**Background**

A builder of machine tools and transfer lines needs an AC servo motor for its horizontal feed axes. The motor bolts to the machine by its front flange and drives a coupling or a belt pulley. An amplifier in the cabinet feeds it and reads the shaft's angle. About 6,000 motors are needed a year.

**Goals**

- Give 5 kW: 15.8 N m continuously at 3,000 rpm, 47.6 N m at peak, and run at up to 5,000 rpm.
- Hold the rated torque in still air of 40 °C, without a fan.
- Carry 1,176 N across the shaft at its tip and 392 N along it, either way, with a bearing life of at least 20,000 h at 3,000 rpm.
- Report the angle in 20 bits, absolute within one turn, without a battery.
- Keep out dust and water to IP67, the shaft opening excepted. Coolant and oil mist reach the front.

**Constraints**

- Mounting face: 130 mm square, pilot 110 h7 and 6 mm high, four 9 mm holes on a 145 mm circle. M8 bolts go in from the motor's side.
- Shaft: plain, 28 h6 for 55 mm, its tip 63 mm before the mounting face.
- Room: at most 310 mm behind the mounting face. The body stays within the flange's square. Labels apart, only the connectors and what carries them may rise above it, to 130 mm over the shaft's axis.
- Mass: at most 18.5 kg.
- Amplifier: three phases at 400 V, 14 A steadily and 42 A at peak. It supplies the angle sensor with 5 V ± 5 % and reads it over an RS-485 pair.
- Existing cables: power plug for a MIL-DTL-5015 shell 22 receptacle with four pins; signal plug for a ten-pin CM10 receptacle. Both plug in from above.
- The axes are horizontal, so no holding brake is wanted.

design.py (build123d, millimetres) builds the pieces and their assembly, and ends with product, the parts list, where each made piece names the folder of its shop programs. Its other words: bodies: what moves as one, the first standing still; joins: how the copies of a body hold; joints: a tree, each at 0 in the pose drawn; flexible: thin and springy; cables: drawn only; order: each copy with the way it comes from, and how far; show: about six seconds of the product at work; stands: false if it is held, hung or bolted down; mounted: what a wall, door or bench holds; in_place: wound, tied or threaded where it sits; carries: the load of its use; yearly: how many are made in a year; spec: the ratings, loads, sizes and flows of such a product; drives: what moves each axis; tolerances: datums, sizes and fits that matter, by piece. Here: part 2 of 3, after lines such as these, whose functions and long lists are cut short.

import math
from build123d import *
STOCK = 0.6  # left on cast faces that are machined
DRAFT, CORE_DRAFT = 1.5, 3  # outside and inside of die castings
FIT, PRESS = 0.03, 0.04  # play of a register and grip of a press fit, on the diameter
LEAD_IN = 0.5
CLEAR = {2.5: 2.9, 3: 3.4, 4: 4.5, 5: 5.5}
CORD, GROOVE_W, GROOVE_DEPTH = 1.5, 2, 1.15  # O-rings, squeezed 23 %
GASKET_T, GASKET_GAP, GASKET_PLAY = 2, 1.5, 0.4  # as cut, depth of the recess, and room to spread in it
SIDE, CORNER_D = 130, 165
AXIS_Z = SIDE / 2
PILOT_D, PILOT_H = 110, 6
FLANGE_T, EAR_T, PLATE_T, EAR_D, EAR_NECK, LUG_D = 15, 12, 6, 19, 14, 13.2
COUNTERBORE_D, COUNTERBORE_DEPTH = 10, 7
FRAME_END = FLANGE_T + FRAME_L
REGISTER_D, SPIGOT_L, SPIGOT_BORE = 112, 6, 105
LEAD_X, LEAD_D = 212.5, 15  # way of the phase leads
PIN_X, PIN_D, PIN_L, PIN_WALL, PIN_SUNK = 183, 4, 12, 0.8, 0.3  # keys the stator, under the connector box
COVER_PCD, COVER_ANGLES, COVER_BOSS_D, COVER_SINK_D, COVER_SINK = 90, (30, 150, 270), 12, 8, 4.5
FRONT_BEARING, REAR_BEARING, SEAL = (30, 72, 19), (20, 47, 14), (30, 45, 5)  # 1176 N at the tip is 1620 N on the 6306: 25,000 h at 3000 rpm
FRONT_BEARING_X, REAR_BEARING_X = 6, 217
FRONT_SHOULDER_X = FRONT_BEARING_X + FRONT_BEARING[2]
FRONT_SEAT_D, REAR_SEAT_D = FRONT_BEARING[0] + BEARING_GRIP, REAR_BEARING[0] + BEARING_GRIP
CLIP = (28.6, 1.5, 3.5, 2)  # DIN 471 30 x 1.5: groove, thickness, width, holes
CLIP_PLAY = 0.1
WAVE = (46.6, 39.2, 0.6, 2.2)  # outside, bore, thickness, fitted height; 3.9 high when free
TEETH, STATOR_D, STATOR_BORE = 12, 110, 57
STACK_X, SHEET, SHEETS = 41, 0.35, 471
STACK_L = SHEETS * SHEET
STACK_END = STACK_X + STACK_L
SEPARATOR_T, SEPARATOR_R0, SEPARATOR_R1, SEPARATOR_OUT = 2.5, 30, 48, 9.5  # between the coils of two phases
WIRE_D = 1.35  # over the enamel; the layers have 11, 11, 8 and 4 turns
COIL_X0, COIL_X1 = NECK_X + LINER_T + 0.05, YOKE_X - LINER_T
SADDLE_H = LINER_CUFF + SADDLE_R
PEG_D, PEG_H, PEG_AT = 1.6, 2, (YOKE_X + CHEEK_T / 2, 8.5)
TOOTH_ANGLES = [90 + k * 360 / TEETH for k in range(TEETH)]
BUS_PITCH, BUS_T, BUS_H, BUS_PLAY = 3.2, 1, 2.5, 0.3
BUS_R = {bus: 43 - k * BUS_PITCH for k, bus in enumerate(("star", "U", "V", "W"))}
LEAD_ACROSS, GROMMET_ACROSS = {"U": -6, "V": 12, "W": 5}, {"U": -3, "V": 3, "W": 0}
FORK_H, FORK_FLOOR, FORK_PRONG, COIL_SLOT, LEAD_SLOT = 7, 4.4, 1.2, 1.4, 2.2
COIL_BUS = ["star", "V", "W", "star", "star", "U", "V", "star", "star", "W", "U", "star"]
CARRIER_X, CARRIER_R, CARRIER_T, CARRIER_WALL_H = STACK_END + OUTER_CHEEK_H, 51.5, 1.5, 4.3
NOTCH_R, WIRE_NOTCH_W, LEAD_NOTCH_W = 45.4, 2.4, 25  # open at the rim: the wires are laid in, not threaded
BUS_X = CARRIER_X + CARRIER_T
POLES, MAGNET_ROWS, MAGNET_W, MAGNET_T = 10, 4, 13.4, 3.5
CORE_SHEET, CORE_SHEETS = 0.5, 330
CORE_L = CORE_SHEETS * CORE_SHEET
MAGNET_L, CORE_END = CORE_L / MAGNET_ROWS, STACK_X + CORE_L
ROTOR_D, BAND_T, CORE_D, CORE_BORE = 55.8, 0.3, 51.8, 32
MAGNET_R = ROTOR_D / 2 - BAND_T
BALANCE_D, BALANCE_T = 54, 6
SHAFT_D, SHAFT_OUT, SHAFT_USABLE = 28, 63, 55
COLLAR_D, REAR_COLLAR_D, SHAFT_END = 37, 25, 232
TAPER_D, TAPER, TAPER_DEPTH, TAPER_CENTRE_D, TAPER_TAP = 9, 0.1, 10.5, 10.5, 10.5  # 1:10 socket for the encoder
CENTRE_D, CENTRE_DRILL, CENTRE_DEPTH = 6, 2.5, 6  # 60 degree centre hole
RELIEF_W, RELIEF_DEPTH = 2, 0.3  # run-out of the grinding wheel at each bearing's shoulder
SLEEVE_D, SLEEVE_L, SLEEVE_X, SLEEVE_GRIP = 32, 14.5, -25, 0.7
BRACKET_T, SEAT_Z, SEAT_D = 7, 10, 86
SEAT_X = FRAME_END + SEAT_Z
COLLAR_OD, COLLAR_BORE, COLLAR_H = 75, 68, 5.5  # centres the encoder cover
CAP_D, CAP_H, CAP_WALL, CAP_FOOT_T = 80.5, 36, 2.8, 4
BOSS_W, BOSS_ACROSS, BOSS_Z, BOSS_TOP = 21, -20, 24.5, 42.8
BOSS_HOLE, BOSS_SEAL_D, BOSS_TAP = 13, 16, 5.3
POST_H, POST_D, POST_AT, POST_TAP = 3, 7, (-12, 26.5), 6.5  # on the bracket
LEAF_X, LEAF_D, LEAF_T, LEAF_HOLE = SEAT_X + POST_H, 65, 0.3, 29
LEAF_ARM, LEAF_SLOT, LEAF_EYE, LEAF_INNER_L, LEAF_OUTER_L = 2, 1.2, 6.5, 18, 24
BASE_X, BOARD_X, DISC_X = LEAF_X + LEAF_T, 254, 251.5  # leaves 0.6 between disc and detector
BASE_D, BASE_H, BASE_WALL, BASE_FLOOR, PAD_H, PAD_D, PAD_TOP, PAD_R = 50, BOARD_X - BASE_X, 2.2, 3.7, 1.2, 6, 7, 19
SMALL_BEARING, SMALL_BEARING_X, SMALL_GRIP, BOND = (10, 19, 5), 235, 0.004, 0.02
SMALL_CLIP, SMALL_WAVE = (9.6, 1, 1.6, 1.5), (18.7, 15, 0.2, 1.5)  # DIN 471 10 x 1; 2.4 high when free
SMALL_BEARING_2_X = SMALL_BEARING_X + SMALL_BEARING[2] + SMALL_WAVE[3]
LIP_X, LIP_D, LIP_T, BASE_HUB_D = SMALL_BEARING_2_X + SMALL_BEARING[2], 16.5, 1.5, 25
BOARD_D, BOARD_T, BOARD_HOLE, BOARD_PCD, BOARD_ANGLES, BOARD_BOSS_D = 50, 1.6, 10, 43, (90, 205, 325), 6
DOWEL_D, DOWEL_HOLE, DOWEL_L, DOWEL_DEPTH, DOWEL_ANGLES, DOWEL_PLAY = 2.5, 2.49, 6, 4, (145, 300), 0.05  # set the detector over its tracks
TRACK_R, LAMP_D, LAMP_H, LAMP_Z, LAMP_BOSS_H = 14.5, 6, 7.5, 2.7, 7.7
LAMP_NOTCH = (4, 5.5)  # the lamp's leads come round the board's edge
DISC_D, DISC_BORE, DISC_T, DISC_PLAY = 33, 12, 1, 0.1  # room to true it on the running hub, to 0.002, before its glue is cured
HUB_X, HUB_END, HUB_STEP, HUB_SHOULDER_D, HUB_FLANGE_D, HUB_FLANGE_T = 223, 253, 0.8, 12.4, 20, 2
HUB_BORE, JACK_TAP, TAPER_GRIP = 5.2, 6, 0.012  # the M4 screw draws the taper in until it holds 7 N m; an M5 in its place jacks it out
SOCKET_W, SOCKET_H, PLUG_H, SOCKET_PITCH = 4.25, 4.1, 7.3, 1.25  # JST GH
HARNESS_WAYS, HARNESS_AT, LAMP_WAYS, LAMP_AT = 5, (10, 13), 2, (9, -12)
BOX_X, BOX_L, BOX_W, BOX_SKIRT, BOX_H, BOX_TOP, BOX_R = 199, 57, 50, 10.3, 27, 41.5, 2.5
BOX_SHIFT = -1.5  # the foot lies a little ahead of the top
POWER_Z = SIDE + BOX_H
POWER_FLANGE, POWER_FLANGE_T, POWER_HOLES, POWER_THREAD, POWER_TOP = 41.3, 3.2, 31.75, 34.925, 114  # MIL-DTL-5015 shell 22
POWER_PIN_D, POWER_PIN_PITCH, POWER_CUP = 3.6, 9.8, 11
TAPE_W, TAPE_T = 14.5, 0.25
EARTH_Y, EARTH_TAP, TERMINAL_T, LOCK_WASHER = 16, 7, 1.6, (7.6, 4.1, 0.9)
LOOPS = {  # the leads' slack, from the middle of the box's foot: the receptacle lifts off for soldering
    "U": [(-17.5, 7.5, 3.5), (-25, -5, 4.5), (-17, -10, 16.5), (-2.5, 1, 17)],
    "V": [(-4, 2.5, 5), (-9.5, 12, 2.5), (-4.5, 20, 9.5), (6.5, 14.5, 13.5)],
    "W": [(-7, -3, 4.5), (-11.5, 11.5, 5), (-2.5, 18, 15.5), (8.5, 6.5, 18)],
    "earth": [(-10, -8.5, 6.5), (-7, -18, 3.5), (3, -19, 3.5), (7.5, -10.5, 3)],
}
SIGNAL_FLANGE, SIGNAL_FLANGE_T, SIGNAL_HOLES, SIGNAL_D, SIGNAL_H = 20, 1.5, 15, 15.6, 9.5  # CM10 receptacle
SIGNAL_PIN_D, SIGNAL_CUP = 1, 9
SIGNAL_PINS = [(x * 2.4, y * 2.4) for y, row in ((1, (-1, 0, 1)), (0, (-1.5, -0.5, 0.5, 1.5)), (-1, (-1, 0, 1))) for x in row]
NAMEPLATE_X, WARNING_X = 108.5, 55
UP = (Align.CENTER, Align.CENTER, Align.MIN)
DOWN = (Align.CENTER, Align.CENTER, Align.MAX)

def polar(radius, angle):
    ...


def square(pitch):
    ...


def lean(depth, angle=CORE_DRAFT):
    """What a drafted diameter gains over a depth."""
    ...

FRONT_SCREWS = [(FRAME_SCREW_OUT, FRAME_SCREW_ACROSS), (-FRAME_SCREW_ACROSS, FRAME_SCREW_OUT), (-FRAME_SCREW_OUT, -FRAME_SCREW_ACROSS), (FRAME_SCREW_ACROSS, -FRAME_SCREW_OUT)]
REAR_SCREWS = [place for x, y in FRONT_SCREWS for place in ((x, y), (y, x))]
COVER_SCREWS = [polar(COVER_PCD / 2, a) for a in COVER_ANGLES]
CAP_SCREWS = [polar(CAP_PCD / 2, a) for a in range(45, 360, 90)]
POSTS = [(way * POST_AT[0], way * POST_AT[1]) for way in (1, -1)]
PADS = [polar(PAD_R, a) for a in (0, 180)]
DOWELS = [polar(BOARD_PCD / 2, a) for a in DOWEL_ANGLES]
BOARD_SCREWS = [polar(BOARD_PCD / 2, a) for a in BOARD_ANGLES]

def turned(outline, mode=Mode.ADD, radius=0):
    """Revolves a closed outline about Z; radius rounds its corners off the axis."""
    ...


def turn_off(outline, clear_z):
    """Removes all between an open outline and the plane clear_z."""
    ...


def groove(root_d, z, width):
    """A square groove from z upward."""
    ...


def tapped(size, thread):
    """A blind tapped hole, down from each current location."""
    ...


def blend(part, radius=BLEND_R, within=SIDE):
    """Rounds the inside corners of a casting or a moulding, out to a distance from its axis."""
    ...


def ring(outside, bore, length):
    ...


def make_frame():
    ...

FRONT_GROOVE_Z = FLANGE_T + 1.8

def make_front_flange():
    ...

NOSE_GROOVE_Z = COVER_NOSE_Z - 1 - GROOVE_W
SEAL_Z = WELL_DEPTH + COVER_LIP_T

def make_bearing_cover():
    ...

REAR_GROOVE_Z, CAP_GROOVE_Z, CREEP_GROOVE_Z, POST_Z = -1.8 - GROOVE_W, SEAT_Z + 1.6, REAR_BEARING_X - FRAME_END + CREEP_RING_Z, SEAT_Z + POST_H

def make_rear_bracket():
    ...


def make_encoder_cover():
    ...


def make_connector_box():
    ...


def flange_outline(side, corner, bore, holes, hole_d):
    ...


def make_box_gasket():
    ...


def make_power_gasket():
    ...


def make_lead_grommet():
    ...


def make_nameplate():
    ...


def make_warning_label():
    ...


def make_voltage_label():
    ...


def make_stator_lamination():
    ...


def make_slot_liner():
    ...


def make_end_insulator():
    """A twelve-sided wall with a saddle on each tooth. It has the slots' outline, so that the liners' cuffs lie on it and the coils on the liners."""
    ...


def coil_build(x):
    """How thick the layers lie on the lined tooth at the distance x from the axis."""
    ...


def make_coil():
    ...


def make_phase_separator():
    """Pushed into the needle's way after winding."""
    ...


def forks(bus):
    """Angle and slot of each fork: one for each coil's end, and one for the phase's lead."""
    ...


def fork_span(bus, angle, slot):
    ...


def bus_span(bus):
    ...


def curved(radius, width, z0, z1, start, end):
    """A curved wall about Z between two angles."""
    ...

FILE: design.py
def make_bus_carrier():
    width, top = BUS_PITCH - BUS_T - BUS_PLAY, CARRIER_T + CARRIER_WALL_H
    walls = [*[(BUS_R[bus] + BUS_PITCH / 2, top) for bus in "WVU"], (BUS_R["star"] + BUS_PITCH / 2, CARRIER_T + BUS_H)]
    walls.insert(0, (BUS_R["W"] - BUS_PITCH / 2, CARRIER_T + BUS_H))
    comb = [(2 * r + way * (width - slim), z) for r, high in walls for way, slim, z in ((-1, 0, CARRIER_T), (-1, 0.2, high), (1, 0.2, high), (1, 0, CARRIER_T))]
    with BuildPart() as carrier:
        turned([(comb[0][0] - 0.1, 0), *comb[1:], (2 * CARRIER_R, CARRIER_T), (2 * CARRIER_R, 0)])
        for bus, r in BUS_R.items():  # a stop at each end of each bar
            start, end = bus_span(bus)
            for a in (start - 3, end + 0.5):
                curved(r, BUS_PITCH, CARRIER_T, CARRIER_T + BUS_H - 0.5, a, a + 2.5)
        with Locations([Rot(0, 0, a) * Pos(*PEG_AT) for a in TOOTH_ANGLES[1:]]):
            Hole(PEG_D / 2 + 0.3)
        with BuildSketch():
            with Locations([Rot(0, 0, a) * Pos(NOTCH_R + CARRIER_R / 2, 0) for a in TOOTH_ANGLES[1:]]):
                SlotOverall(CARRIER_R, WIRE_NOTCH_W)
        extrude(amount=top, mode=Mode.SUBTRACT)
        with BuildSketch():
            with Locations((0, CARRIER_R)):
                Rectangle(LEAD_NOTCH_W, CARRIER_R / 2)
            Circle(NOTCH_R + 0.6, mode=Mode.SUBTRACT)
        extrude(amount=top, mode=Mode.SUBTRACT)
    return carrier.part


def bus_ring(bus):
    r = BUS_R[bus]
    with BuildPart() as bar:
        curved(r, BUS_T, 0, BUS_H, *bus_span(bus))
        for angle, slot in forks(bus):
            curved(r, BUS_T, 0, FORK_H, *fork_span(bus, angle, slot))
            with BuildSketch(Plane.YZ.rotated((0, 0, angle))):
                with Locations((0, FORK_FLOOR + FORK_H / 2)):
                    SlotOverall(FORK_H, slot, 90)
            extrude(amount=CARRIER_R, mode=Mode.SUBTRACT)
    return bar.part


def make_bus_ring_u():
    return bus_ring("U")


def make_bus_ring_v():
    return bus_ring("V")


def make_bus_ring_w():
    return bus_ring("W")


def make_star_ring():
    return bus_ring("star")


# ---- Rotor (the shaft's z is the station)
CORE_SEAT_X, CORE_SEAT_END = STACK_X - BALANCE_T, CORE_END + BALANCE_T + 2


def step(d, z, way, chamfer=LEAD_IN):
    """The chamfered start of a seat of diameter d at z, which runs on toward way."""
    return [(d - 2 * chamfer, z), (d, z + way * chamfer)]


def taper(x, grip=0):
    """The encoder's taper at a station."""
    return TAPER_D + grip + TAPER * (x - SHAFT_END), x


def clip_groove(clip, bearing_x):
    return clip[0], bearing_x - clip[1] - CLIP_PLAY, clip[1] + CLIP_PLAY


SHAFT_FRONT = [*step(SHAFT_D, -SHAFT_OUT, 1), (SHAFT_D, SHAFT_USABLE - SHAFT_OUT), *step(FRONT_SEAT_D, SHAFT_USABLE - SHAFT_OUT, 1, 0.4), (FRONT_SEAT_D, FRONT_SHOULDER_X), *step(COLLAR_D, FRONT_SHOULDER_X, 1, 0.3), (COLLAR_D, CORE_SEAT_X)]
SHAFT_REAR = [*step(REAR_SEAT_D, SHAFT_END, -1), (REAR_SEAT_D, REAR_BEARING_X),
              (REAR_COLLAR_D, REAR_BEARING_X), (REAR_COLLAR_D, CORE_SEAT_END), *step(CORE_BORE + PRESS, CORE_SEAT_END, -1, 1), (CORE_BORE + PRESS, CORE_SEAT_X)]
FRONT_GROOVES = [clip_groove(CLIP, FRONT_BEARING_X), (FRONT_BEARING[0] - 2 * RELIEF_DEPTH, FRONT_SHOULDER_X - RELIEF_W, RELIEF_W)]
TAPER_FLOOR = SHAFT_END - TAPER_DEPTH
SOCKET_BORE = [taper(SHAFT_END), taper(TAPER_FLOOR)]
REAR_RELIEF = (REAR_BEARING[0] - 2 * RELIEF_DEPTH, REAR_BEARING_X, RELIEF_W)
CENTRE_CONE, TAPER_CENTRE_CONE = (d / 2 / math.tan(math.radians(30)) for d in (CENTRE_D, TAPER_CENTRE_D))


def make_shaft():
    with BuildPart() as shaft:
        turned([(0, -SHAFT_OUT), *SHAFT_FRONT, *SHAFT_REAR[::-1], (0, SHAFT_END)])
        for size in (*FRONT_GROOVES, REAR_RELIEF):
            groove(*size)
        turn_off([*SOCKET_BORE, (0, TAPER_FLOOR)], SHAFT_END + 1)
        with Locations((0, 0, TAPER_FLOOR)):
            tapped(4, TAPER_TAP)
        with Locations((0, 0, SHAFT_END)):
            Cone(0, TAPER_CENTRE_D / 2, TAPER_CENTRE_CONE, align=DOWN, mode=Mode.SUBTRACT)
        with Locations(Location((0, 0, -SHAFT_OUT), (180, 0, 0))):
            Cone(0, CENTRE_D / 2, CENTRE_CONE, align=DOWN, mode=Mode.SUBTRACT)
            Hole(CENTRE_DRILL / 2, CENTRE_DEPTH)
    return shaft.part


def make_rotor_lamination():
    with BuildPart() as lamination:
        with BuildSketch() as core:
            Circle(CORE_D / 2)
            with PolarLocations(MAGNET_R, POLES):  # a flat for each magnet, between ribs
                Rectangle(2 * MAGNET_T, MAGNET_W + 0.5, mode=Mode.SUBTRACT)
            fillet(core.vertices(), 0.25)
            Circle(CORE_BORE / 2, mode=Mode.SUBTRACT)
        extrude(amount=CORE_SHEET)
    return lamination.part


def make_magnet():
    with BuildPart() as magnet:
        with BuildSketch():
            with Locations((MAGNET_R, 0)):
                Rectangle(2 * MAGNET_T, MAGNET_W)
            Circle(MAGNET_R, mode=Mode.INTERSECT)
        extrude(amount=MAGNET_L)
    return magnet.part


def make_banding():
    return ring(ROTOR_D, 2 * MAGNET_R, CORE_L)


def make_balance_ring():
    with BuildPart() as balance:
        add(ring(BALANCE_D, CORE_BORE, BALANCE_T))
        chamfer(balance.edges().filter_by(GeomType.CIRCLE), LEAD_IN)
    return balance.part


def make_shaft_sleeve():
    return ring(SLEEVE_D, SHAFT_D - SLEEVE_GRIP, SLEEVE_L)


# ---- Encoder (the base's z = 0 lies on the leaf; the hub's z is the station)
NOSE_Z, LIP_Z = SMALL_BEARING_X - BASE_X, LIP_X - BASE_X
BASE_SEAT_D = SMALL_BEARING[1] + BOND
BASE_FRONT = [(BASE_SEAT_D - 3, NOSE_Z), (BASE_HUB_D - 2 * LEAD_IN, NOSE_Z), (BASE_HUB_D, NOSE_Z + LEAD_IN), (BASE_HUB_D, 0), (BASE_D, 0)]
BASE_BORE = [(BASE_SEAT_D + 2 * LEAD_IN, NOSE_Z), (BASE_SEAT_D, NOSE_Z + LEAD_IN), (BASE_SEAT_D, LIP_Z), (LIP_D, LIP_Z), (LIP_D, LIP_Z + LIP_T + 1)]
BOARD_TAP = 5.5


def encoder_base_casting():
    skin, top, tip, hub_end = 2 * STOCK, BASE_H + STOCK, NOSE_Z - STOCK, LIP_Z + LIP_T
    room, seat = BASE_D - 2 * BASE_WALL - lean(top, DRAFT), BASE_SEAT_D - skin
    with BuildPart() as casting:
        turned([(0, tip), (BASE_HUB_D + skin, tip), (BASE_HUB_D + skin + lean(PAD_H - tip, 2), PAD_H), (BASE_D, PAD_H), (room + 2 * BASE_WALL, top), (room, top),
                (room - lean(top - BASE_FLOOR), BASE_FLOOR), (BASE_HUB_D + lean(hub_end - BASE_FLOOR, 4), BASE_FLOOR), (BASE_HUB_D, hub_end), (0, hub_end)])
        with Locations([(x, y, BASE_FLOOR) for x, y in BOARD_SCREWS + DOWELS]):
            Cone((BOARD_BOSS_D + lean(10, 2)) / 2, BOARD_BOSS_D / 2 - 0.2, top - BASE_FLOOR, align=UP)
        with Locations([(x, y, PAD_H) for x, y in PADS]):
            Cone(PAD_D / 2 - 0.2, PAD_D / 2, PAD_H + STOCK, align=DOWN)
            Cone(PAD_D / 2 + 1.3, PAD_D / 2 + 0.9, PAD_TOP - PAD_H, align=UP)
        with Locations((0, -TRACK_R, BASE_FLOOR)):
            Cone(LAMP_D / 2 + 2.1, LAMP_D / 2 + 1.8, LAMP_BOSS_H - BASE_FLOOR, align=UP)
        turn_off([(seat, tip), (seat - lean(LIP_Z - NOSE_Z), LIP_Z - STOCK), (LIP_D - skin - lean(LIP_T + STOCK, 5), LIP_Z - STOCK), (LIP_D - skin, hub_end), (0, hub_end)], tip - 1)
        blend(casting.part)
    return casting.part


def make_encoder_base():
    with BuildPart() as base:
        add(encoder_base_casting())
        turn_off(BASE_FRONT, NOSE_Z - 2)
        turn_off([*BASE_BORE, (0, BASE_BORE[-1][1])], NOSE_Z - 2)
        split(bisect_by=Plane.XY.offset(BASE_H), keep=Keep.BOTTOM)
        with Locations(PADS):
            Hole(2.5 / 2)  # M2.5 through
        with Locations([(x, y, BASE_H) for x, y in BOARD_SCREWS]):
            tapped(2.5, BOARD_TAP)
        with Locations([(x, y, BASE_H) for x, y in DOWELS]):
            Hole(DOWEL_HOLE / 2, DOWEL_DEPTH + 1)
        with Locations((0, -TRACK_R, LAMP_Z)):
            Cylinder(LAMP_D / 2 + 0.05, LAMP_H, align=UP, mode=Mode.SUBTRACT)
    return base.part


HUB_SEAT_D, HUB_SEAT_X = SMALL_BEARING[0] + SMALL_GRIP, SHAFT_END + HUB_STEP
HUB_TAPER = [taper(x, TAPER_GRIP) for x in (HUB_X, HUB_SEAT_X)]
HUB_BODY = [(HUB_TAPER[0][0] - 0.6, HUB_X), taper(HUB_X + 0.3, TAPER_GRIP), HUB_TAPER[1], (HUB_SEAT_D, HUB_SEAT_X + LEAD_IN), (HUB_SEAT_D, LIP_X),
            (HUB_SHOULDER_D, LIP_X), (HUB_SHOULDER_D, DISC_X - HUB_FLANGE_T), (HUB_FLANGE_D, DISC_X - HUB_FLANGE_T)]
HUB_NOSE = [*step(DISC_BORE - DISC_PLAY, HUB_END, -1, 0.3), (DISC_BORE - DISC_PLAY, DISC_X), (HUB_FLANGE_D, DISC_X)]
HUB_GROOVES = [clip_groove(SMALL_CLIP, SMALL_BEARING_X), (SMALL_BEARING[0] - RELIEF_DEPTH, LIP_X - 0.9, 0.9)]


def make_encoder_hub():
    with BuildPart() as hub:
        turned([*HUB_BODY, *HUB_NOSE[::-1], (5, HUB_END), (5, HUB_END - JACK_TAP), (HUB_BORE, HUB_END - JACK_TAP), (HUB_BORE, HUB_X)])
        for size in HUB_GROOVES:
            groove(*size)
    return hub.part


def make_encoder_leaf():
    """Two arms to the base and two, across them, to the bracket: stiff against turning, soft every other way."""
    room = LEAF_EYE + 2 * LEAF_SLOT
    with BuildPart() as leaf:
        with BuildSketch() as plate:
            Circle(LEAF_D / 2)
            Circle(LEAF_HOLE / 2, mode=Mode.SUBTRACT)
            with PolarLocations(0, 2):
                with Locations((POST_AT[0] + LEAF_OUTER_L, POST_AT[1] - room / 2)):
                    Rectangle(LEAF_D, LEAF_D / 2, align=(Align.MAX, Align.MIN), mode=Mode.SUBTRACT)
                with Locations((PAD_R + room / 2, room / 2)):
                    Rectangle(PAD_R, room, align=Align.MAX, mode=Mode.SUBTRACT)
                with Locations((PAD_R, 0)):
                    Rectangle(LEAF_ARM + 2 * LEAF_SLOT, LEAF_INNER_L, align=(Align.CENTER, Align.MAX), mode=Mode.SUBTRACT)
                    Rectangle(LEAF_ARM, LEAF_INNER_L + 1, align=(Align.CENTER, Align.MAX))
                with Locations(POST_AT):
                    Rectangle(LEAF_OUTER_L + 1, LEAF_ARM, align=(Align.MIN, Align.CENTER))
            with Locations(POSTS + PADS):
                Circle(LEAF_EYE / 2)
            fillet(plate.vertices(), 0.5)
            for places, size in ((POSTS, 3), (PADS, 2.5)):
                with Locations(places):
                    Circle(CLEAR[size] / 2, mode=Mode.SUBTRACT)
        extrude(amount=LEAF_T)
    return leaf.part


def board_outline():
    with BuildSketch() as outline:
        Circle(BOARD_D / 2)
        Circle(BOARD_HOLE / 2, mode=Mode.SUBTRACT)
        with Locations((0, -BOARD_D / 2)):
            SlotOverall(2 * LAMP_NOTCH[1], LAMP_NOTCH[0], 90, mode=Mode.SUBTRACT)
    return outline.sketch


def make_encoder_board():
    with BuildPart() as board:
        extrude(board_outline(), BOARD_T, dir=(0, 0, 1))
        with Locations(BOARD_SCREWS):
            Hole(CLEAR[2.5] / 2)
        with Locations(DOWELS):
            Hole((DOWEL_D + DOWEL_PLAY) / 2)
    return board.part


def make_code_disc():
    return ring(DISC_D, DISC_BORE, DISC_T)


def make_lamp():
    with BuildPart() as lamp:
        Cylinder(LAMP_D / 2, LAMP_H, align=UP)
        fillet(lamp.edges().sort_by(Axis.Z)[-1], 1.5)
    return lamp.part


def socket_length(ways):
    return (ways - 1) * SOCKET_PITCH + 4.5


def make_socket(ways):
    with BuildPart() as socket:
        Box(socket_length(ways), SOCKET_W, SOCKET_H, align=UP)
        with Locations((0, 0, 1)):
            Box(socket_length(ways) - 1.8, SOCKET_W - 1.4, SOCKET_H, align=UP, mode=Mode.SUBTRACT)
        with Locations((0, SOCKET_W / 2, 1)):
            Box(2.2, 2, SOCKET_H, align=UP, mode=Mode.SUBTRACT)  # takes the plug's key
    return socket.part


def make_plug(ways):
    with BuildPart() as plug:
        Box(socket_length(ways) - 1.8 + PRESS, SOCKET_W - 1.4 + PRESS, PLUG_H - 1, align=UP)
        with Locations((0, SOCKET_W / 2 - 0.5)):
            Box(2, 1, PLUG_H - 1, align=UP)
    return plug.part


# ---- Receptacles (z = 0 is the underside of the flange)
POWER_H = AXIS_Z + POWER_TOP - POWER_Z


def make_power_receptacle():
    with BuildPart() as shell:
        extrude(flange_outline(POWER_FLANGE, 4.5, 1, POWER_HOLES, CLEAR[3]), POWER_FLANGE_T)
        turned([(0, -6), (30.5, -6), (30.5, POWER_FLANGE_T), (33, POWER_FLANGE_T), (33, POWER_H - TAPE_W - 1), (POWER_THREAD, POWER_H - TAPE_W - 1), (POWER_THREAD, POWER_H - 0.8),
                (POWER_THREAD - 1.6, POWER_H), (31.8, POWER_H), (31.8, 6), (0, 6)])
        with Locations((-15.4, 0, 6)):
            Box(1.6, 2, POWER_H - 8, align=UP)  # key
        with Locations(square(POWER_PIN_PITCH)):
            Hole((POWER_PIN_D + FIT) / 2)
    return shell.part


def contact(d, below, above):
    with BuildPart() as pin:
        with Locations((0, 0, -below)):
            Cylinder(d / 2, below + above, align=UP)
        fillet(pin.edges().sort_by(Axis.Z)[-1], 0.45 * d)
    return pin.part


def make_power_pin():
    return contact(POWER_PIN_D, POWER_CUP, POWER_H - 2)


def make_thread_tape():
    return ring(POWER_THREAD + 2 * TAPE_T, POWER_THREAD, TAPE_W)


def make_signal_receptacle():
    with BuildPart() as shell:
        extrude(flange_outline(SIGNAL_FLANGE, 2, 1, SIGNAL_HOLES, CLEAR[2.5]), SIGNAL_FLANGE_T)
        turned([(0, -6), (12, -6), (12, 0), (SIGNAL_D - 1.2, 0), (SIGNAL_D - 1.2, 5), (SIGNAL_D, 5), (SIGNAL_D, SIGNAL_H - 0.4), (SIGNAL_D - 0.8, SIGNAL_H), (SIGNAL_D - 2.2, SIGNAL_H), (SIGNAL_D - 2.2, 2.5), (0, 2.5)])
        with Locations((0, 0, 5)):
            with PolarLocations(SIGNAL_D / 2, 4):
                Box(1, 2.5, SIGNAL_H, align=UP, mode=Mode.SUBTRACT)  # ways of the plug's lock
        with Locations(SIGNAL_PINS):
            Hole((SIGNAL_PIN_D + FIT) / 2)
    return shell.part


def make_signal_pin():
    return contact(SIGNAL_PIN_D, SIGNAL_CUP, SIGNAL_H - 2)


# ---- Standard parts
def bearing_ring(size, inner):
    bore, outside, width = size
    part = bore + 0.32 * (outside - bore)
    with BuildPart() as race:
        add(ring(part, bore, width) if inner else ring(outside, part + 0.6, width))
        chamfer(race.edges().filter_by(GeomType.CIRCLE).filter_by(lambda e: abs(2 * e.radius - (bore if inner else outside)) < 0.01), min(0.06 * width, 0.6))
        with Locations((0, 0, width / 2)):  # balls, cage and seals as a row on the outer ring, and its track in the inner one
            Torus((bore + outside) / 4, 0.15 * (outside - bore) + 0.02 * inner, mode=Mode.SUBTRACT if inner else Mode.ADD)
    return race.part


def make_shaft_seal():
    r, h, w = SEAL[0] / 2, (SEAL[1] - SEAL[0]) / 2, SEAL[2]
    case = [(0.93, 0), (1, 0.1), (1, 0.9), (0.93, 1), (0.76, 1), (0.72, 0.95), (0.72, 0.28)]
    lips = [(0.3, 0.28), (0.25, 0.42), (0.3, 0.56), (0.3, 0.76), (0.36, 0.8), (0.36, 0.88), (0.3, 0.95), (0.23, 0.95), (0, 0.72), (0.205, 0.28), (0.21, 0.18), (0, 0.1), (0, 0.04), (0.22, 0)]
    with BuildPart() as seal:
        turned([(2 * (r + a * h), b * w) for a, b in case] + [(2 * (r + a * w), b * w) for a, b in lips])
    return seal.part


def make_circlip(size):
    inner, thickness, width, hole = size[0] / 2, *size[1:]
    lug, eye = 2 * hole, 2 * hole + 0.1
    with BuildPart() as clip:
        with BuildSketch() as outline:
            with Locations((0, 0.2 * width)):
                Circle(inner + 0.8 * width)
            with Locations([(way * (0.15 * inner + hole), -0.3 * inner) for way in (1, -1)]):
                Rectangle(lug, inner + eye, align=(Align.CENTER, Align.MAX))
            Circle(inner + eye + 0.4, mode=Mode.INTERSECT)
            Circle(inner, mode=Mode.SUBTRACT)
            Rectangle(0.3 * inner, 2 * (inner + eye), align=(Align.CENTER, Align.MAX), mode=Mode.SUBTRACT)
            fillet(outline.vertices(), 0.15 * hole)
            with Locations([(way * (0.15 * inner + hole), -inner - 0.8 * hole) for way in (1, -1)]):
                Circle(hole / 2, mode=Mode.SUBTRACT)
        extrude(amount=thickness)
    return clip.part


def make_wave_washer(size):
    outside, bore, thickness, height = size
    wave = (height - thickness) / 2
    edges = [Edge.make_spline([(*polar(d / 2, a), wave + wave * math.cos(math.radians(3 * a))) for a in range(0, 360, 10)], periodic=True) for d in (bore, outside)]
    with BuildPart() as washer:
        extrude(Face.make_surface_from_curves(*edges), amount=thickness, dir=(0, 0, 1))
    return washer.part


def make_dowel():
    with BuildPart() as dowel:
        Cylinder(DOWEL_D / 2, DOWEL_L, align=UP)
        chamfer(dowel.edges().filter_by(GeomType.CIRCLE), 0.2)
    return dowel.part


def make_o_ring(register):
    with BuildPart() as seal:
        Torus((register - CORD) / 2, CORD / 2)
    return seal.part


def make_earth_terminal():
    with BuildPart() as lug:
        with BuildSketch():
            Circle(4)
            Rectangle(8, 4.2, align=(Align.MIN, Align.CENTER))
            Circle(2.15, mode=Mode.SUBTRACT)
        extrude(amount=TERMINAL_T)
        with BuildSketch(Plane.YZ.offset(7)):
            with Locations((0, 2.15)):
                Circle(2.05)
                Circle(1.3, mode=Mode.SUBTRACT)
        extrude(amount=7)
    return lug.part


def make_lock_washer():
    with BuildPart() as washer:
        add(ring(*LOCK_WASHER))
        Box(LOCK_WASHER[0], 0.3, 2 * LOCK_WASHER[2], align=(Align.MIN, Align.CENTER, Align.CENTER), mode=Mode.SUBTRACT)
    return washer.part


def make_stator_pin():
    with BuildPart() as pin:
        Cylinder(PIN_D / 2, PIN_L, align=DOWN)
        chamfer(pin.edges().filter_by(GeomType.CIRCLE), 0.75, PIN_WALL / 2)
        Hole(PIN_D / 2 - PIN_WALL)
        Box(0.5, PIN_D, PIN_L, align=(Align.CENTER, Align.MAX, Align.MAX), mode=Mode.SUBTRACT)  # the slot lies in the line of the load
    return pin.part


def make_cap_screw(size, length):
    head, key = {3: (5.5, 2.5), 4: (7, 3), 5: (8.5, 4)}[size]
    with BuildPart() as screw:
        turned([(0, -length), (0.76 * size, -length), (size, 0.12 * size - length), (size, 0), (head, 0), (head, 0.9 * size), (head - 0.2 * size, size), (0, size)])
        with BuildSketch(Plane.XY.offset(size)):
            RegularPolygon(key / 2, 6, major_radius=False)
        extrude(amount=-0.55 * size, mode=Mode.SUBTRACT)
    return screw.part


def make_pan_screw(size, length):
    head, high = {2.5: (5, 2.1), 3: (5.6, 2.4), 4: (8, 3.1)}[size]
    with BuildPart() as screw:
        Cylinder(head / 2, high, align=UP)
        fillet(screw.edges().sort_by(Axis.Z)[-1], 0.5 * high)
        turned([(0, -length), (0.76 * size, -length), (size, 0.12 * size - length), (size, 0), (0, 0)])
        with BuildSketch(Plane.XY.offset(high)):
            Rectangle(0.55 * head, 0.14 * head)
            Rectangle(0.14 * head, 0.55 * head)
        extrude(amount=-0.55 * high, mode=Mode.SUBTRACT)
    return screw.part


# ---- Places
def station(x, across=0, up=0, turn=0, forward=False):
    """A piece's Z along the shaft at station x; forward turns it to point at the shaft's tip."""
    return Plane(origin=(x, across, AXIS_Z + up), x_dir=(0, 1, 0), z_dir=(1, 0, 0)).location * Rot(0, 0, turn) * Rot(180 * forward, 0, 0)


def point(x, across, up):
    return [round(x, 2), round(across, 2), round(AXIS_Z + up, 2)]


MID_STACK = STACK_X + STACK_L / 2
POLE_ANGLES = [k * 360 / POLES for k in range(POLES)]
SEPARATOR_ANGLES = [a + 180 / TEETH for a in TOOTH_ANGLES[1::2]]
SIGNAL_X, SIGNAL_Z = SEAT_X + BOSS_Z, AXIS_Z + BOSS_TOP
KNEE_Y = (BOX_W - lean(BOX_SKIRT, DRAFT)) / 2
BOX_SLOPE = math.degrees(math.atan2(BOX_H - BOX_SKIRT, KNEE_Y - BOX_TOP / 2))
SUNK = (GASKET_T - GASKET_GAP) / 2

if __name__ == "__main__":
    stator_sheet, rotor_sheet, liner, insulator, coil, magnet = make_stator_lamination(), make_rotor_lamination(), make_slot_liner(), make_end_insulator(), make_coil(), make_magnet()
    balance, frame_seal, washer, power_pin, signal_pin = make_balance_ring(), make_o_ring(REGISTER_D), ring(10, 5.3, 1), make_power_pin(), make_signal_pin()
    separator, dowel, small_inner, small_outer = make_phase_separator(), make_dowel(), bearing_ring(SMALL_BEARING, True), bearing_ring(SMALL_BEARING, False)
    m5x16, m4x10, m3x6, m3x35, m25x6 = make_cap_screw(5, 16), make_cap_screw(4, 10), make_cap_screw(3, 6), make_pan_screw(3, 35), make_pan_screw(2.5, 6)
    assembly = Compound(children=[
        station(FLANGE_T) * make_frame(),  # Frame-1
        station(0) * make_front_flange(),  # Front flange-1
        station(-PILOT_H) * make_bearing_cover(),  # Bearing cover-1
        station(FRAME_END) * make_rear_bracket(),  # Rear bracket-1
        station(SEAT_X) * make_encoder_cover(),  # Encoder cover-1
        *[station(x + GROOVE_W / 2) * frame_seal for x in (FRONT_GROOVE_Z, FRAME_END + REAR_GROOVE_Z)],  # Frame O-ring
        station(FRAME_END + CAP_GROOVE_Z + GROOVE_W / 2) * make_o_ring(COLLAR_OD),  # Cover O-ring-1
        station(NOSE_GROOVE_Z + GROOVE_W / 2 - PILOT_H) * make_o_ring(FRONT_BEARING[1]),  # Nose O-ring-1
        *[station(STACK_X + k * SHEET, turn=TOOTH_ANGLES[0]) * stator_sheet for k in range(SHEETS)],  # Stator lamination
        *[station(MID_STACK, turn=a) * liner for a in TOOTH_ANGLES],  # Slot liner
        *[station(x, turn=TOOTH_ANGLES[0], forward=x == STACK_X) * insulator for x in (STACK_X, STACK_END)],  # End insulator
        *[station(MID_STACK, turn=a) * coil for a in TOOTH_ANGLES],  # Stator coil
        *[station(MID_STACK, *polar((SEPARATOR_R0 + SEPARATOR_R1) / 2, a), turn=a) * separator for a in SEPARATOR_ANGLES],  # Phase separator
        Location((PIN_X, 0, SIDE - PIN_SUNK)) * make_stator_pin(),  # Stator pin-1
        station(CARRIER_X) * make_bus_carrier(),  # Bus carrier-1
        station(BUS_X) * make_bus_ring_u(),  # Bus ring U-1
        station(BUS_X) * make_bus_ring_v(),  # Bus ring V-1
        station(BUS_X) * make_bus_ring_w(),  # Bus ring W-1
        station(BUS_X) * make_star_ring(),  # Star ring-1
        station(0) * make_shaft(),  # Shaft-1
        station(SLEEVE_X) * make_shaft_sleeve(),  # Shaft sleeve-1
        *[station(STACK_X + k * CORE_SHEET) * rotor_sheet for k in range(CORE_SHEETS)],  # Rotor lamination
        *[station(STACK_X + row * MAGNET_L, turn=a) * magnet for row in range(MAGNET_ROWS) for a in POLE_ANGLES],  # Rotor magnet
        station(STACK_X) * make_banding(),  # Rotor banding-1
        *[station(x) * balance for x in (CORE_SEAT_X, CORE_END)],  # Balance ring
        station(FRONT_BEARING_X) * bearing_ring(FRONT_BEARING, True),  # Front bearing inner ring-1
        station(FRONT_BEARING_X) * bearing_ring(FRONT_BEARING, False),  # Front bearing outer ring-1
        station(REAR_BEARING_X) * bearing_ring(REAR_BEARING, True),  # Rear bearing inner ring-1
        station(REAR_BEARING_X) * bearing_ring(REAR_BEARING, False),  # Rear bearing outer ring-1
        station(FRONT_BEARING_X - CLIP[1]) * make_circlip(CLIP),  # Circlip-1
        station(REAR_BEARING_X + REAR_BEARING[2]) * make_wave_washer(WAVE),  # Wave washer-1
        station(FRAME_END + CREEP_GROOVE_Z + GROOVE_W / 2) * make_o_ring(REAR_BEARING[1] + 2 * CORD),  # Bearing O-ring-1
        station(SEAL_Z - PILOT_H + SEAL[2], forward=True) * make_shaft_seal(),  # Shaft seal-1
        station(LEAF_X) * make_encoder_leaf(),  # Encoder leaf-1
        station(BASE_X) * make_encoder_base(),  # Encoder base-1
        station(BASE_X + LAMP_Z, up=-TRACK_R) * make_lamp(),  # Encoder lamp-1
        station(0) * make_encoder_hub(),  # Encoder hub-1
        *[station(x) * small_inner for x in (SMALL_BEARING_X, SMALL_BEARING_2_X)],  # Encoder bearing inner ring
        *[station(x) * small_outer for x in (SMALL_BEARING_X, SMALL_BEARING_2_X)],  # Encoder bearing outer ring
        station(SMALL_BEARING_X + SMALL_BEARING[2]) * make_wave_washer(SMALL_WAVE),  # Encoder wave washer-1
        station(SMALL_BEARING_X - SMALL_CLIP[1]) * make_circlip(SMALL_CLIP),  # Encoder circlip-1
        station(DISC_X) * make_code_disc(),  # Encoder disc-1
        *[station(BOARD_X - DOWEL_DEPTH, *at) * dowel for at in DOWELS],  # Board dowel
        station(BOARD_X) * make_encoder_board(),  # Encoder board-1
        station(BOARD_X + BOARD_T, *HARNESS_AT) * make_socket(HARNESS_WAYS),  # Harness socket-1
        station(BOARD_X + BOARD_T + 1, *HARNESS_AT) * make_plug(HARNESS_WAYS),  # Harness plug-1
        station(BOARD_X + BOARD_T, *LAMP_AT) * make_socket(LAMP_WAYS),  # Lamp socket-1
        station(BOARD_X + BOARD_T + 1, *LAMP_AT) * make_plug(LAMP_WAYS),  # Lamp plug-1

        Location((SIGNAL_X, BOSS_ACROSS, SIGNAL_Z - GROOVE_DEPTH / 2)) * make_o_ring(BOSS_SEAL_D),  # Signal O-ring-1
        Location((SIGNAL_X, BOSS_ACROSS, SIGNAL_Z)) * make_signal_receptacle(),  # Signal receptacle-1
        *[Location((SIGNAL_X + x, BOSS_ACROSS + y, SIGNAL_Z)) * signal_pin for x, y in SIGNAL_PINS],  # Signal pin
        Location((LEAD_X, 0, SIDE)) * make_lead_grommet(),  # Lead grommet-1
        Location((BOX_X, EARTH_Y, SIDE), (0, 0, -90)) * make_earth_terminal(),  # Earth terminal-1
        Location((BOX_X, 0, SIDE - SUNK)) * make_box_gasket(),  # Box gasket-1
        Location((BOX_X, 0, SIDE)) * make_connector_box(),  # Connector box-1
        Location((BOX_X, 0, POWER_Z - GASKET_GAP - SUNK)) * make_power_gasket(),  # Power gasket-1
        Location((BOX_X, 0, POWER_Z)) * make_power_receptacle(),  # Power receptacle-1
        *[Location((BOX_X + x, y, POWER_Z)) * power_pin for x, y in square(POWER_PIN_PITCH)],  # Power pin
        Location((BOX_X, 0, POWER_Z + POWER_H - TAPE_W - 1)) * make_thread_tape(),  # Thread tape-1
        Location((NAMEPLATE_X, 0, SIDE)) * make_nameplate(),  # Nameplate-1
        Location((WARNING_X, 0, SIDE)) * make_warning_label(),  # Warning label-1
        Location((BOX_X + BOX_SHIFT, -(KNEE_Y + BOX_TOP / 2) / 2, SIDE + (BOX_SKIRT + BOX_H) / 2), (BOX_SLOPE, 0, 0)) * make_voltage_label(),  # Voltage label-1
        *[station(COUNTERBORE_DEPTH, *at, forward=True) * m5x16 for at in FRONT_SCREWS],  # Frame screw, thread lock
        *[station(FRAME_END + BRACKET_T + 1, *at) * m5x16 for at in REAR_SCREWS],  # Frame screw, thread lock
        *[station(FRAME_END + BRACKET_T, *at) * washer for at in REAR_SCREWS],  # Frame washer
        *[station(COVER_SINK - PILOT_H, *at, forward=True) * m4x10 for at in COVER_SCREWS],  # Cover screw, thread lock
        *[station(SEAT_X + CAP_FOOT_T, *at) * m4x10 for at in CAP_SCREWS],  # Cover screw, thread lock
        station(HUB_END) * make_cap_screw(4, 40),  # Hub screw, thread lock-1
        *[station(BASE_X, *at) * m3x6 for at in POSTS],  # Encoder screw, thread lock
        *[station(BOARD_X + BOARD_T, *at) * m25x6 for at in BOARD_SCREWS],  # Small screw, thread lock
        *[Location((SIGNAL_X + x, BOSS_ACROSS + y, SIGNAL_Z + SIGNAL_FLANGE_T)) * m25x6 for x, y in square(SIGNAL_HOLES)],  # Small screw, thread lock
        *[station(LEAF_X, *at, forward=True) * m25x6 for at in PADS],  # Small screw, thread lock
        *[Location((BOX_X + x, y, POWER_Z + POWER_FLANGE_T)) * m3x35 for x, y in square(POWER_HOLES)],  # Box screw, thread lock
        Location((BOX_X, EARTH_Y, SIDE + TERMINAL_T)) * make_lock_washer(),  # Earth washer-1
        Location((BOX_X, EARTH_Y, SIDE + TERMINAL_T + LOCK_WASHER[2])) * make_pan_screw(4, 8),  # Earth screw-1
    ])


def copies(piece, first, last=None):
    """Names from first to last; with one number, so many from the first."""
    return [f"{piece}-{k}" for k in (range(first, last + 1) if last else range(1, first + 1))]


def put(names, way, travel):
    return {"put": [names] if isinstance(names, str) else names, "from": list(way), "travel": travel}


def group(name, *steps):
    return {"group": name, "steps": list(steps)}


def bonded(sheets):
    """The sheets carry a bonding varnish: they are stacked in the die, and baked into one."""
    return [[a, b, "glue"] for a, b in zip(sheets, sheets[1:])]


def on_round(d, z):
    return [0, d / 2, z]


def fit(d, z, size, ra=0.8):
    return {"at": on_round(d, z), "size": size, "ra": ra}


def level(d, z, within):
    """A face's place along the axis."""
    return {"at": on_round(d, z), "place": within}


def drawing(datums, *features):
    return {"general": "ISO 2768-mK", "datums": [on_round(*at) for at in datums], "features": list(features)}


def wire(d, colour, *way):
    return {"d": d, "finish": colour, "through": [["housing", at, list(heading)] for at, heading in way]}


def power_lead(name, colour, pin, end, *beyond):
    """From a pin's solder cup, round its loop in the box, to the end of that loop and beyond."""
    places = [[BOX_X + pin[0], pin[1], POWER_Z - POWER_CUP], *[[BOX_X + x, y, SIDE + z] for x, y, z in LOOPS[name]], end[0]]
    loop = [(at, [b - a for a, b in zip(before, after)]) for before, at, after in zip(places, places[1:], places[2:])]
    return wire(2.7, colour, (places[0], (-0.5, 0, -1)), *loop, end, *beyond)


def phase_lead(bus, colour, pin):
    """Down through the grommet, over the coil's cheek, and into its fork."""
    inlet, across, fork_x = GROMMET_ACROSS[bus], LEAD_ACROSS[bus], BUS_X + CARRIER_WALL_H + 1.4
    return power_lead(bus, colour, pin, ([LEAD_X - 1, inlet, SIDE + 2], (0.3, 0, -1)),
                      (point(LEAD_X + 1, inlet, STATOR_D / 2 + 1), (0.4, 0.02 * (across - inlet), -1)), (point(CARRIER_X + 1.3, 0.3 * inlet + 0.7 * across, CARRIER_R - 1.6), (1, 0.1 * (across - inlet), -0.8)),
                      (point(fork_x, across, NOTCH_R - 4), (0.1, 0, -1)), (point(fork_x, across, math.sqrt(BUS_R[bus] ** 2 - across ** 2) + BUS_T / 2), (0, 0, -1)))


def coil_end(tooth):
    """From the outer turn, through the carrier's notch, and over its walls into the fork."""
    r, a, rise = BUS_R[COIL_BUS[tooth]], TOOTH_ANGLES[tooth], NOTCH_R + WIRE_NOTCH_W / 2
    fork_x, inward = BUS_X + FORK_FLOOR + WIRE_D / 2, (0, *polar(-1, a))
    way = [(point(STACK_END + SADDLE_H + coil_build(rise - 0.6), *polar(rise - 0.6, a)), (1, *polar(0.3, a))), (point(BUS_X + 1, *polar(rise + 0.5, a)), REAR), (point(fork_x, *polar(BUS_R["star"] + BUS_T / 2, a)), inward)]
    return wire(WIRE_D, "copper", *way, *[(point(fork_x, *polar(r + BUS_T / 2, a)), inward)] * (r < BUS_R["star"]))


def crossover(tooth):
    """The wire runs on from the first coil of a pair to the second."""
    middle = TOOTH_ANGLES[tooth] + 180 / TEETH
    return wire(WIRE_D, "copper", *[(point(STACK_END + SADDLE_H + 3.5, *polar(COIL_X1 - 3, middle + a)), (0, *polar(1, middle + a + 90))) for a in (-4, 4)])


def lamp_lead(way, colour):
    side, top = (way - 0.5) * SOCKET_PITCH, BOARD_X + BOARD_T + PLUG_H
    edge = LAMP_NOTCH[1] - BOARD_D / 2 - 1.3
    return wire(0.8, colour, (point(BASE_X + LAMP_BOSS_H + 0.8, -side, -TRACK_R - LAMP_D / 2 + 0.3), (0, 0, -1)), (point(BOARD_X - 2, -side, edge), REAR), (point(top, -side, edge), REAR),
                (point(top + 4.5 - side, LAMP_AT[0] / 2, (edge + LAMP_AT[1]) / 2), (0, 1, 1)), (point(top, LAMP_AT[0] + side, LAMP_AT[1]), FRONT))


def harness_wire(way, colour, pin):
    across, top = HARNESS_AT[0] + (way - 2) * SOCKET_PITCH, BOARD_X + BOARD_T + PLUG_H
    return wire(1, colour, (point(top, across, HARNESS_AT[1]), REAR), (point(top + 5, across - 1, HARNESS_AT[1] - 6), (0, -0.3, -1)), (point(top + 1 + 1.2 * way, -6, -4 - way), (0, -1, 0)),
                (point(SIGNAL_X + pin[0], BOSS_ACROSS + pin[1], 16), ABOVE), ([SIGNAL_X + pin[0], BOSS_ACROSS + pin[1], SIGNAL_Z - SIGNAL_CUP], ABOVE))


REAR, FRONT, ABOVE = (1, 0, 0), (-1, 0, 0), (0, 0, 1)
ROTOR_SHEETS, MAGNETS = copies("Rotor lamination", CORE_SHEETS), copies("Rotor magnet", POLES * MAGNET_ROWS)
STATOR_SHEETS, LINERS, COILS = copies("Stator lamination", SHEETS), copies("Slot liner", TEETH), copies("Stator coil", TEETH)
SEPARATORS = copies("Phase separator", len(SEPARATOR_ANGLES))
BUS_RINGS = ["Bus ring U-1", "Bus ring V-1", "Bus ring W-1", "Star ring-1"]
POWER_PINS = dict(zip("BADC", square(POWER_PIN_PITCH)))  # insert 22-22: seen from the plug, A to D run clockwise from the key
FRAME_SCREW, COVER_SCREW, SMALL_SCREW = "Frame screw, thread lock", "Cover screw, thread lock", "Small screw, thread lock"
BLACK = "#1b1a1c paint"
POWER_UNIT = "box receptacle MIL-DTL-5015 22-22P, 4 pins, 500 V, 46 A"
SIGNAL_UNIT = "box receptacle CM10-R10P, 10 pins, 200 V, 3 A"
FRONT_UNIT = "deep groove ball bearing 6306-2RZ C3, 30 x 72 x 19, FKM seals, polyurea grease for 160 C"
REAR_UNIT = "deep groove ball bearing 6204-2RZ C3, 20 x 47 x 14, FKM seals, polyurea grease for 160 C"
SMALL_UNIT = "deep groove ball bearing 6800-2RZ P5, 10 x 19 x 5, low-outgassing grease for 150 C"
SMALL_RINGS = [[f"Encoder bearing {side} ring-{k}" for side in ("inner", "outer")] for k in (1, 2)]

product = {
    "name": "AC servo motor, 130 mm flange, 5 kW, 400 V",
    "yearly": 6000,
    "pieces": {
        "Frame": {"folder": "frame", "material": "aluminium 6063-T6", "finish": BLACK},
        "Front flange": {"folder": "front_flange", "material": "aluminium A380", "finish": BLACK, "inside": "aluminium"},  # its face and pilot are bare metal too
        "Bearing cover": {"folder": "bearing_cover", "material": "aluminium A380", "finish": "aluminium"},
        "Rear bracket": {"folder": "rear_bracket", "material": "aluminium A380", "finish": BLACK},
        "Encoder cover": {"folder": "encoder_cover", "material": "aluminium A380", "finish": BLACK},
        "Connector box": {"folder": "connector_box", "material": "aluminium A380", "finish": BLACK},
        "Stator lamination": {"folder": "stator_lamination", "material": "electrical steel M270-35A", "finish": "steel"},
        "Slot liner": {"folder": "slot_liner", "material": "aramid paper", "finish": "#f0ead6 plastic"},
        "Phase separator": {"folder": "phase_separator", "material": "epoxy glass laminate G11", "finish": "#c9c48f plastic"},
        "End insulator": {"folder": "end_insulator", "material": "PPS-GF40", "finish": "#e3d5ae plastic"},
        "Bus carrier": {"folder": "bus_carrier", "material": "PPS-GF40", "finish": "#e3d5ae plastic"},
        "Bus ring U": {"folder": "bus_ring_u", "material": "copper", "finish": "copper"},
        "Bus ring V": {"folder": "bus_ring_v", "material": "copper", "finish": "copper"},
        "Bus ring W": {"folder": "bus_ring_w", "material": "copper", "finish": "copper"},
        "Star ring": {"folder": "star_ring", "material": "copper", "finish": "copper"},
        "Shaft": {"folder": "shaft", "material": "steel C45", "finish": "bright steel"},  # induction-hardened to 55 HRC under the seal, then ground
        "Shaft sleeve": {"folder": "shaft_sleeve", "material": "rubber NBR", "finish": "black rubber"},  # guards the shaft until a coupling is fitted
        "Rotor lamination": {"folder": "rotor_lamination", "material": "electrical steel M400-50A", "finish": "steel"},
        "Balance ring": {"folder": "balance_ring", "material": "brass C360", "finish": "brass"},
        "Encoder base": {"folder": "encoder_base", "material": "aluminium A380", "finish": "aluminium"},
        "Encoder hub": {"folder": "encoder_hub", "material": "stainless steel 303", "finish": "bright steel"},
        "Encoder leaf": {"folder": "encoder_leaf", "material": "stainless spring steel 301", "finish": "bright steel", "flexible": True},
        "Encoder board": {"folder": "encoder_board", "material": "FR4", "finish": "green"},
        "Lead grommet": {"folder": "lead_grommet", "material": "rubber FKM", "finish": "black rubber"},
        "Box gasket": {"folder": "box_gasket", "material": "rubber FKM", "finish": "black rubber"},
        "Power gasket": {"folder": "power_gasket", "material": "rubber FKM", "finish": "black rubber"},
        "Nameplate": {"folder": "nameplate", "material": "PET", "finish": "#e6e4e4 plastic"},
        "Warning label": {"folder": "warning_label", "material": "PET", "finish": "#e6e4e4 plastic"},
        "Voltage label": {"folder": "voltage_label", "material": "PET", "finish": "#2f8fd0 plastic"},
        "Stator coil": {"bought": "enamelled copper winding wire 1.25 mm, class H, 34 turns", "material": "copper", "finish": "copper", "grams": 148},
        "Rotor magnet": {"bought": "NdFeB magnet N42SH, loaf 13.4 x 3.5 x 41.25", "material": "neodymium", "finish": "nickel", "grams": 13.5},
        "Rotor banding": {"bought": "glass banding tape with epoxy, 0.3 mm", "material": "glass fibre", "finish": "#d9d2a0 plastic", "grams": 16},
        "Front bearing inner ring": {"bought": FRONT_UNIT, "material": "steel", "finish": "bright steel", "grams": 115},
        "Front bearing outer ring": {"bought": FRONT_UNIT, "material": "steel", "finish": "bright steel", "grams": 235},
        "Rear bearing inner ring": {"bought": REAR_UNIT, "material": "steel", "finish": "bright steel", "grams": 36},
        "Rear bearing outer ring": {"bought": REAR_UNIT, "material": "steel", "finish": "bright steel", "grams": 70},
        "Encoder bearing inner ring": {"bought": SMALL_UNIT, "material": "steel", "finish": "bright steel", "grams": 1.8},
        "Encoder bearing outer ring": {"bought": SMALL_UNIT, "material": "steel", "finish": "bright steel", "grams": 3.6},
        "Encoder circlip": {"bought": "shaft circlip DIN 471 10 x 1, groove 9.6 x 1.1", "material": "spring steel", "finish": "blackened spring steel", "grams": 0.35, "flexible": True},
        "Encoder wave washer": {"bought": "wave spring washer for a 19 mm bearing, 18.7 x 15 x 0.2, 20 N", "material": "spring steel", "finish": "bright steel", "grams": 0.15, "flexible": True},
        "Board dowel": {"bought": "ISO2338 2.5x6"},
        "Circlip": {"bought": "shaft circlip DIN 471 30 x 1.5, groove 28.6 x 1.6", "material": "spring steel", "finish": "blackened spring steel", "grams": 3.2, "flexible": True},
        "Wave washer": {"bought": "wave spring washer for bearing 6204, 46.6 x 39.2 x 0.6, 90 N", "material": "spring steel", "finish": "bright steel", "grams": 2.3, "flexible": True},
        "Shaft seal": {"bought": "rotary shaft seal 30 x 45 x 5, type AS, FKM", "material": "rubber FKM", "finish": "black rubber", "grams": 10},  # its sprung lip faces out, toward oil and water
        "Frame O-ring": {"bought": "ORING 109x1.5", "material": "rubber FKM"},
        "Cover O-ring": {"bought": "ORING 72x1.5", "material": "rubber FKM"},
        "Nose O-ring": {"bought": "ORING 69x1.5", "material": "rubber FKM"},
        "Bearing O-ring": {"bought": "ORING 47x1.5", "material": "rubber FKM"},
        "Signal O-ring": {"bought": "ORING 13x1.5", "material": "rubber FKM"},
        "Stator pin": {"bought": "slotted spring pin ISO 8752 4 x 12, heavy duty, 11.24 kN", "material": "spring steel", "finish": "oiled spring steel", "grams": 0.7},
        "Encoder disc": {"bought": "glass code disc 33 x 12 x 1, three nonius tracks, 256 lines", "material": "glass", "finish": "clear", "grams": 1.9},
        "Encoder lamp": {"bought": "infrared LED 850 nm 20 mA with glass collimator lens and leads, 6 x 7.5, 125 C", "material": "glass", "finish": "clear", "grams": 0.4},
        "Harness socket": {"bought": "socket JST BM05B-GHS-TBT, 5 ways, 1 A", "material": "PA6", "finish": "#e8892b plastic", "grams": 0.2},
        "Harness plug": {"bought": "plug JST GHR-05V-S, 5 ways, 1 A", "material": "PBT", "finish": "white plastic", "grams": 0.2},
        "Lamp socket": {"bought": "socket JST BM02B-GHS-TBT, 2 ways, 1 A", "material": "PA6", "finish": "white plastic", "grams": 0.1},
        "Lamp plug": {"bought": "plug JST GHR-02V-S, 2 ways, 1 A", "material": "PBT", "finish": "white plastic", "grams": 0.1},
        "Power receptacle": {"bought": POWER_UNIT, "material": "aluminium", "finish": "#262628 paint", "grams": 36},
        "Power pin": {"bought": POWER_UNIT, "material": "brass", "finish": "silver", "grams": 2.6},
        "Signal receptacle": {"bought": SIGNAL_UNIT, "material": "zinc", "finish": "#262628 paint", "grams": 9},
        "Signal pin": {"bought": SIGNAL_UNIT, "material": "brass", "finish": "gold", "grams": 0.1},
        "Thread tape": {"bought": "PVC tape, yellow, 15 wide", "material": "PVC", "finish": "#d9a514 plastic", "grams": 0.5},  # guards the thread until the plug is fitted
        "Earth terminal": {"bought": "bare ring terminal 2.5 mm2, M4", "material": "copper, tinned", "finish": "tin", "grams": 1.2},
        FRAME_SCREW: {"bought": "ISO4762 M5x16", "finish": "blackened steel"},
        "Frame washer": {"bought": "ISO7089 M5", "finish": "blackened steel"},
        COVER_SCREW: {"bought": "ISO4762 M4x10", "finish": "blackened steel"},
        "Hub screw, thread lock": {"bought": "ISO4762 M4x40"},
        "Encoder screw, thread lock": {"bought": "ISO4762 M3x6"},
        SMALL_SCREW: {"bought": "ISO7045 M2.5x6"},
        "Box screw, thread lock": {"bought": "ISO7045 M3x35"},
        "Earth screw": {"bought": "ISO7045 M4x8"},
        "Earth washer": {"bought": "spring lock washer M4, DIN 127 B, 4.1 x 7.6 x 0.9", "material": "zinc steel", "finish": "zinc steel", "grams": 0.2},
    },
    "bodies": {
        "housing": ["Frame-1"],
        "rotor": ["Shaft-1", "Shaft sleeve-1", *ROTOR_SHEETS, *MAGNETS, "Rotor banding-1", *copies("Balance ring", 2), "Front bearing inner ring-1", "Rear bearing inner ring-1", "Circlip-1",
                  "Encoder hub-1", *copies("Encoder bearing inner ring", 2), "Encoder circlip-1", "Encoder disc-1", "Hub screw, thread lock-1"],
    },
    "joins": [
        *bonded(STATOR_SHEETS),
        [STATOR_SHEETS[SHEETS // 2], "Frame-1", "press"],
        *[[name, STATOR_SHEETS[SHEETS // 2], "glue"] for name in LINERS],  # the wound stator is varnished and baked, which binds it into one
        ["End insulator-1", STATOR_SHEETS[0], "glue"],
        ["End insulator-2", STATOR_SHEETS[-1], "glue"],
        ["Bus carrier-1", "End insulator-2", "glue"],
        *[[name, LINERS[k - side], "glue"] for k, name in enumerate(COILS) for side in (0, 1)],
        *[[name, COILS[(2 * k + side) % TEETH], "glue"] for k, name in enumerate(SEPARATORS) for side in (1, 2)],
        *[[name, "Bus carrier-1", "glue"] for name in BUS_RINGS],  # each coil's end and each lead is fused in its fork before the varnish
        ["Stator pin-1", "Frame-1", "press"],
        *bonded(ROTOR_SHEETS),
        [ROTOR_SHEETS[CORE_SHEETS // 2], "Shaft-1", "press"],
        *[[name, ROTOR_SHEETS[int((k // POLES + 0.5) * CORE_SHEETS / MAGNET_ROWS)], "glue"] for k, name in enumerate(MAGNETS)],  # to every sheet under them
        *[["Rotor banding-1", name, "glue"] for name in MAGNETS],
        *[[name, "Shaft-1", "press"] for name in (*copies("Balance ring", 2), "Front bearing inner ring-1", "Rear bearing inner ring-1", "Shaft sleeve-1")],
        ["Circlip-1", "Shaft-1", "snap"],
        ["Shaft seal-1", "Bearing cover-1", "press"],
        ["Lead grommet-1", "Frame-1", "press"],
        *[join for inner, outer in SMALL_RINGS for join in ([inner, "Encoder hub-1", "press"], [outer, "Encoder base-1", "glue"])],  # bonded under the wave washer's preload
        ["Encoder circlip-1", "Encoder hub-1", "snap"],
        ["Encoder hub-1", "Shaft-1", "press"],  # the self-locking taper
        *[[name, "Encoder base-1", "press"] for name in copies("Board dowel", 2)],
        ["Encoder disc-1", "Encoder hub-1", "glue"],
        ["Encoder lamp-1", "Encoder base-1", "glue"],
        *[[f"{kind} socket-1", "Encoder board-1", "solder"] for kind in ("Harness", "Lamp")],
        *[[f"{kind} plug-1", f"{kind} socket-1", "press"] for kind in ("Harness", "Lamp")],  # they slide in and latch
        *[[pin, f"{kind} receptacle-1", "glue"] for kind, count in (("Power", 4), ("Signal", 10)) for pin in copies(f"{kind} pin", count)],  # bonded in their inserts
        ["Thread tape-1", "Power receptacle-1", "glue"],
        ["Nameplate-1", "Frame-1", "glue"],
        ["Warning label-1", "Frame-1", "glue"],
        ["Voltage label-1", "Connector box-1", "glue"],
    ],
    "joints": [{"name": "shaft", "type": "hinge", "on": "housing", "moves": "rotor", "at": point(FRONT_BEARING_X + FRONT_BEARING[2] / 2, 0, 0), "axis": list(REAR)}],
    # 68 turns a phase, winding factor 0.933, 1.9 mWb a pole at 100 C: 77 V a 1000 rpm, 1.27 N m an ampere, 48 N m at 42 A; 5000 rpm at most.
    # At rated load in air of 40 C it loses about 310 W through frame and flange: winding 125 C, frame 105 C, encoder 99 C (its chips bear 125 C).
    "drives": [{"joint": "shaft", "by": ["Stator coil-1", "Rotor magnet-1"], "rated": 15.8, "peak": 47.6, "speed": 30000, "brake": False}],  # all coils and all magnets
    # Supply: the amplifier in its cabinet, which has the fuses, guards the winding against overload, and cuts the drive by its safe-torque-off input.
    # Power rail: 3 x 400 V, 13.8 A rated, 42 A peak; pins A, B, C by 2.5 mm2 leads to bus rings U, V, W; the coils return through the star ring.
    # Earth: pin D to a screw of its own in the frame; every other piece of the housing is screwed down on bare metal.
    # Encoder rail: 5 V within 5 %, 0.1 A, by the harness to the board, with the RS-485 pair and the screen; the board feeds the lamp by two plugged leads.
    "cables": [
        phase_lead("U", "red plastic", POWER_PINS["A"]), phase_lead("V", "white plastic", POWER_PINS["B"]), phase_lead("W", "blue plastic", POWER_PINS["C"]),
        power_lead("earth", "green plastic", POWER_PINS["D"], ([BOX_X, EARTH_Y - 13, SIDE + 2.15], (0, 1, 0))),
        *[coil_end(tooth) for tooth in range(TEETH)],
        *[crossover(tooth) for tooth in range(0, TEETH, 2)],
        *[lamp_lead(way, f"{colour} plastic") for way, colour in enumerate(("red", "black"))],
        *[harness_wire(way, f"{colour} plastic", SIGNAL_PINS[pin]) for way, (colour, pin) in enumerate((("red", 3), ("black", 8), ("blue", 0), ("white", 1), ("green", 9)))],
    ],
    "order": [
        group("stator", *[put(sheet, REAR, 2) for sheet in STATOR_SHEETS], put(LINERS, REAR, 180), put("End insulator-1", FRONT, 10), put("End insulator-2", REAR, 10),
              *[{"put": [name], "in_place": "wound"} for name in COILS], put(SEPARATORS, REAR, 200), put("Bus carrier-1", REAR, 10), put(BUS_RINGS, REAR, 10)),
        group("flange", {"put": ["Front flange-1"]}, put("Frame O-ring-1", REAR, 15)),
        group("rotor core", *[put(sheet, REAR, 2) for sheet in ROTOR_SHEETS]),
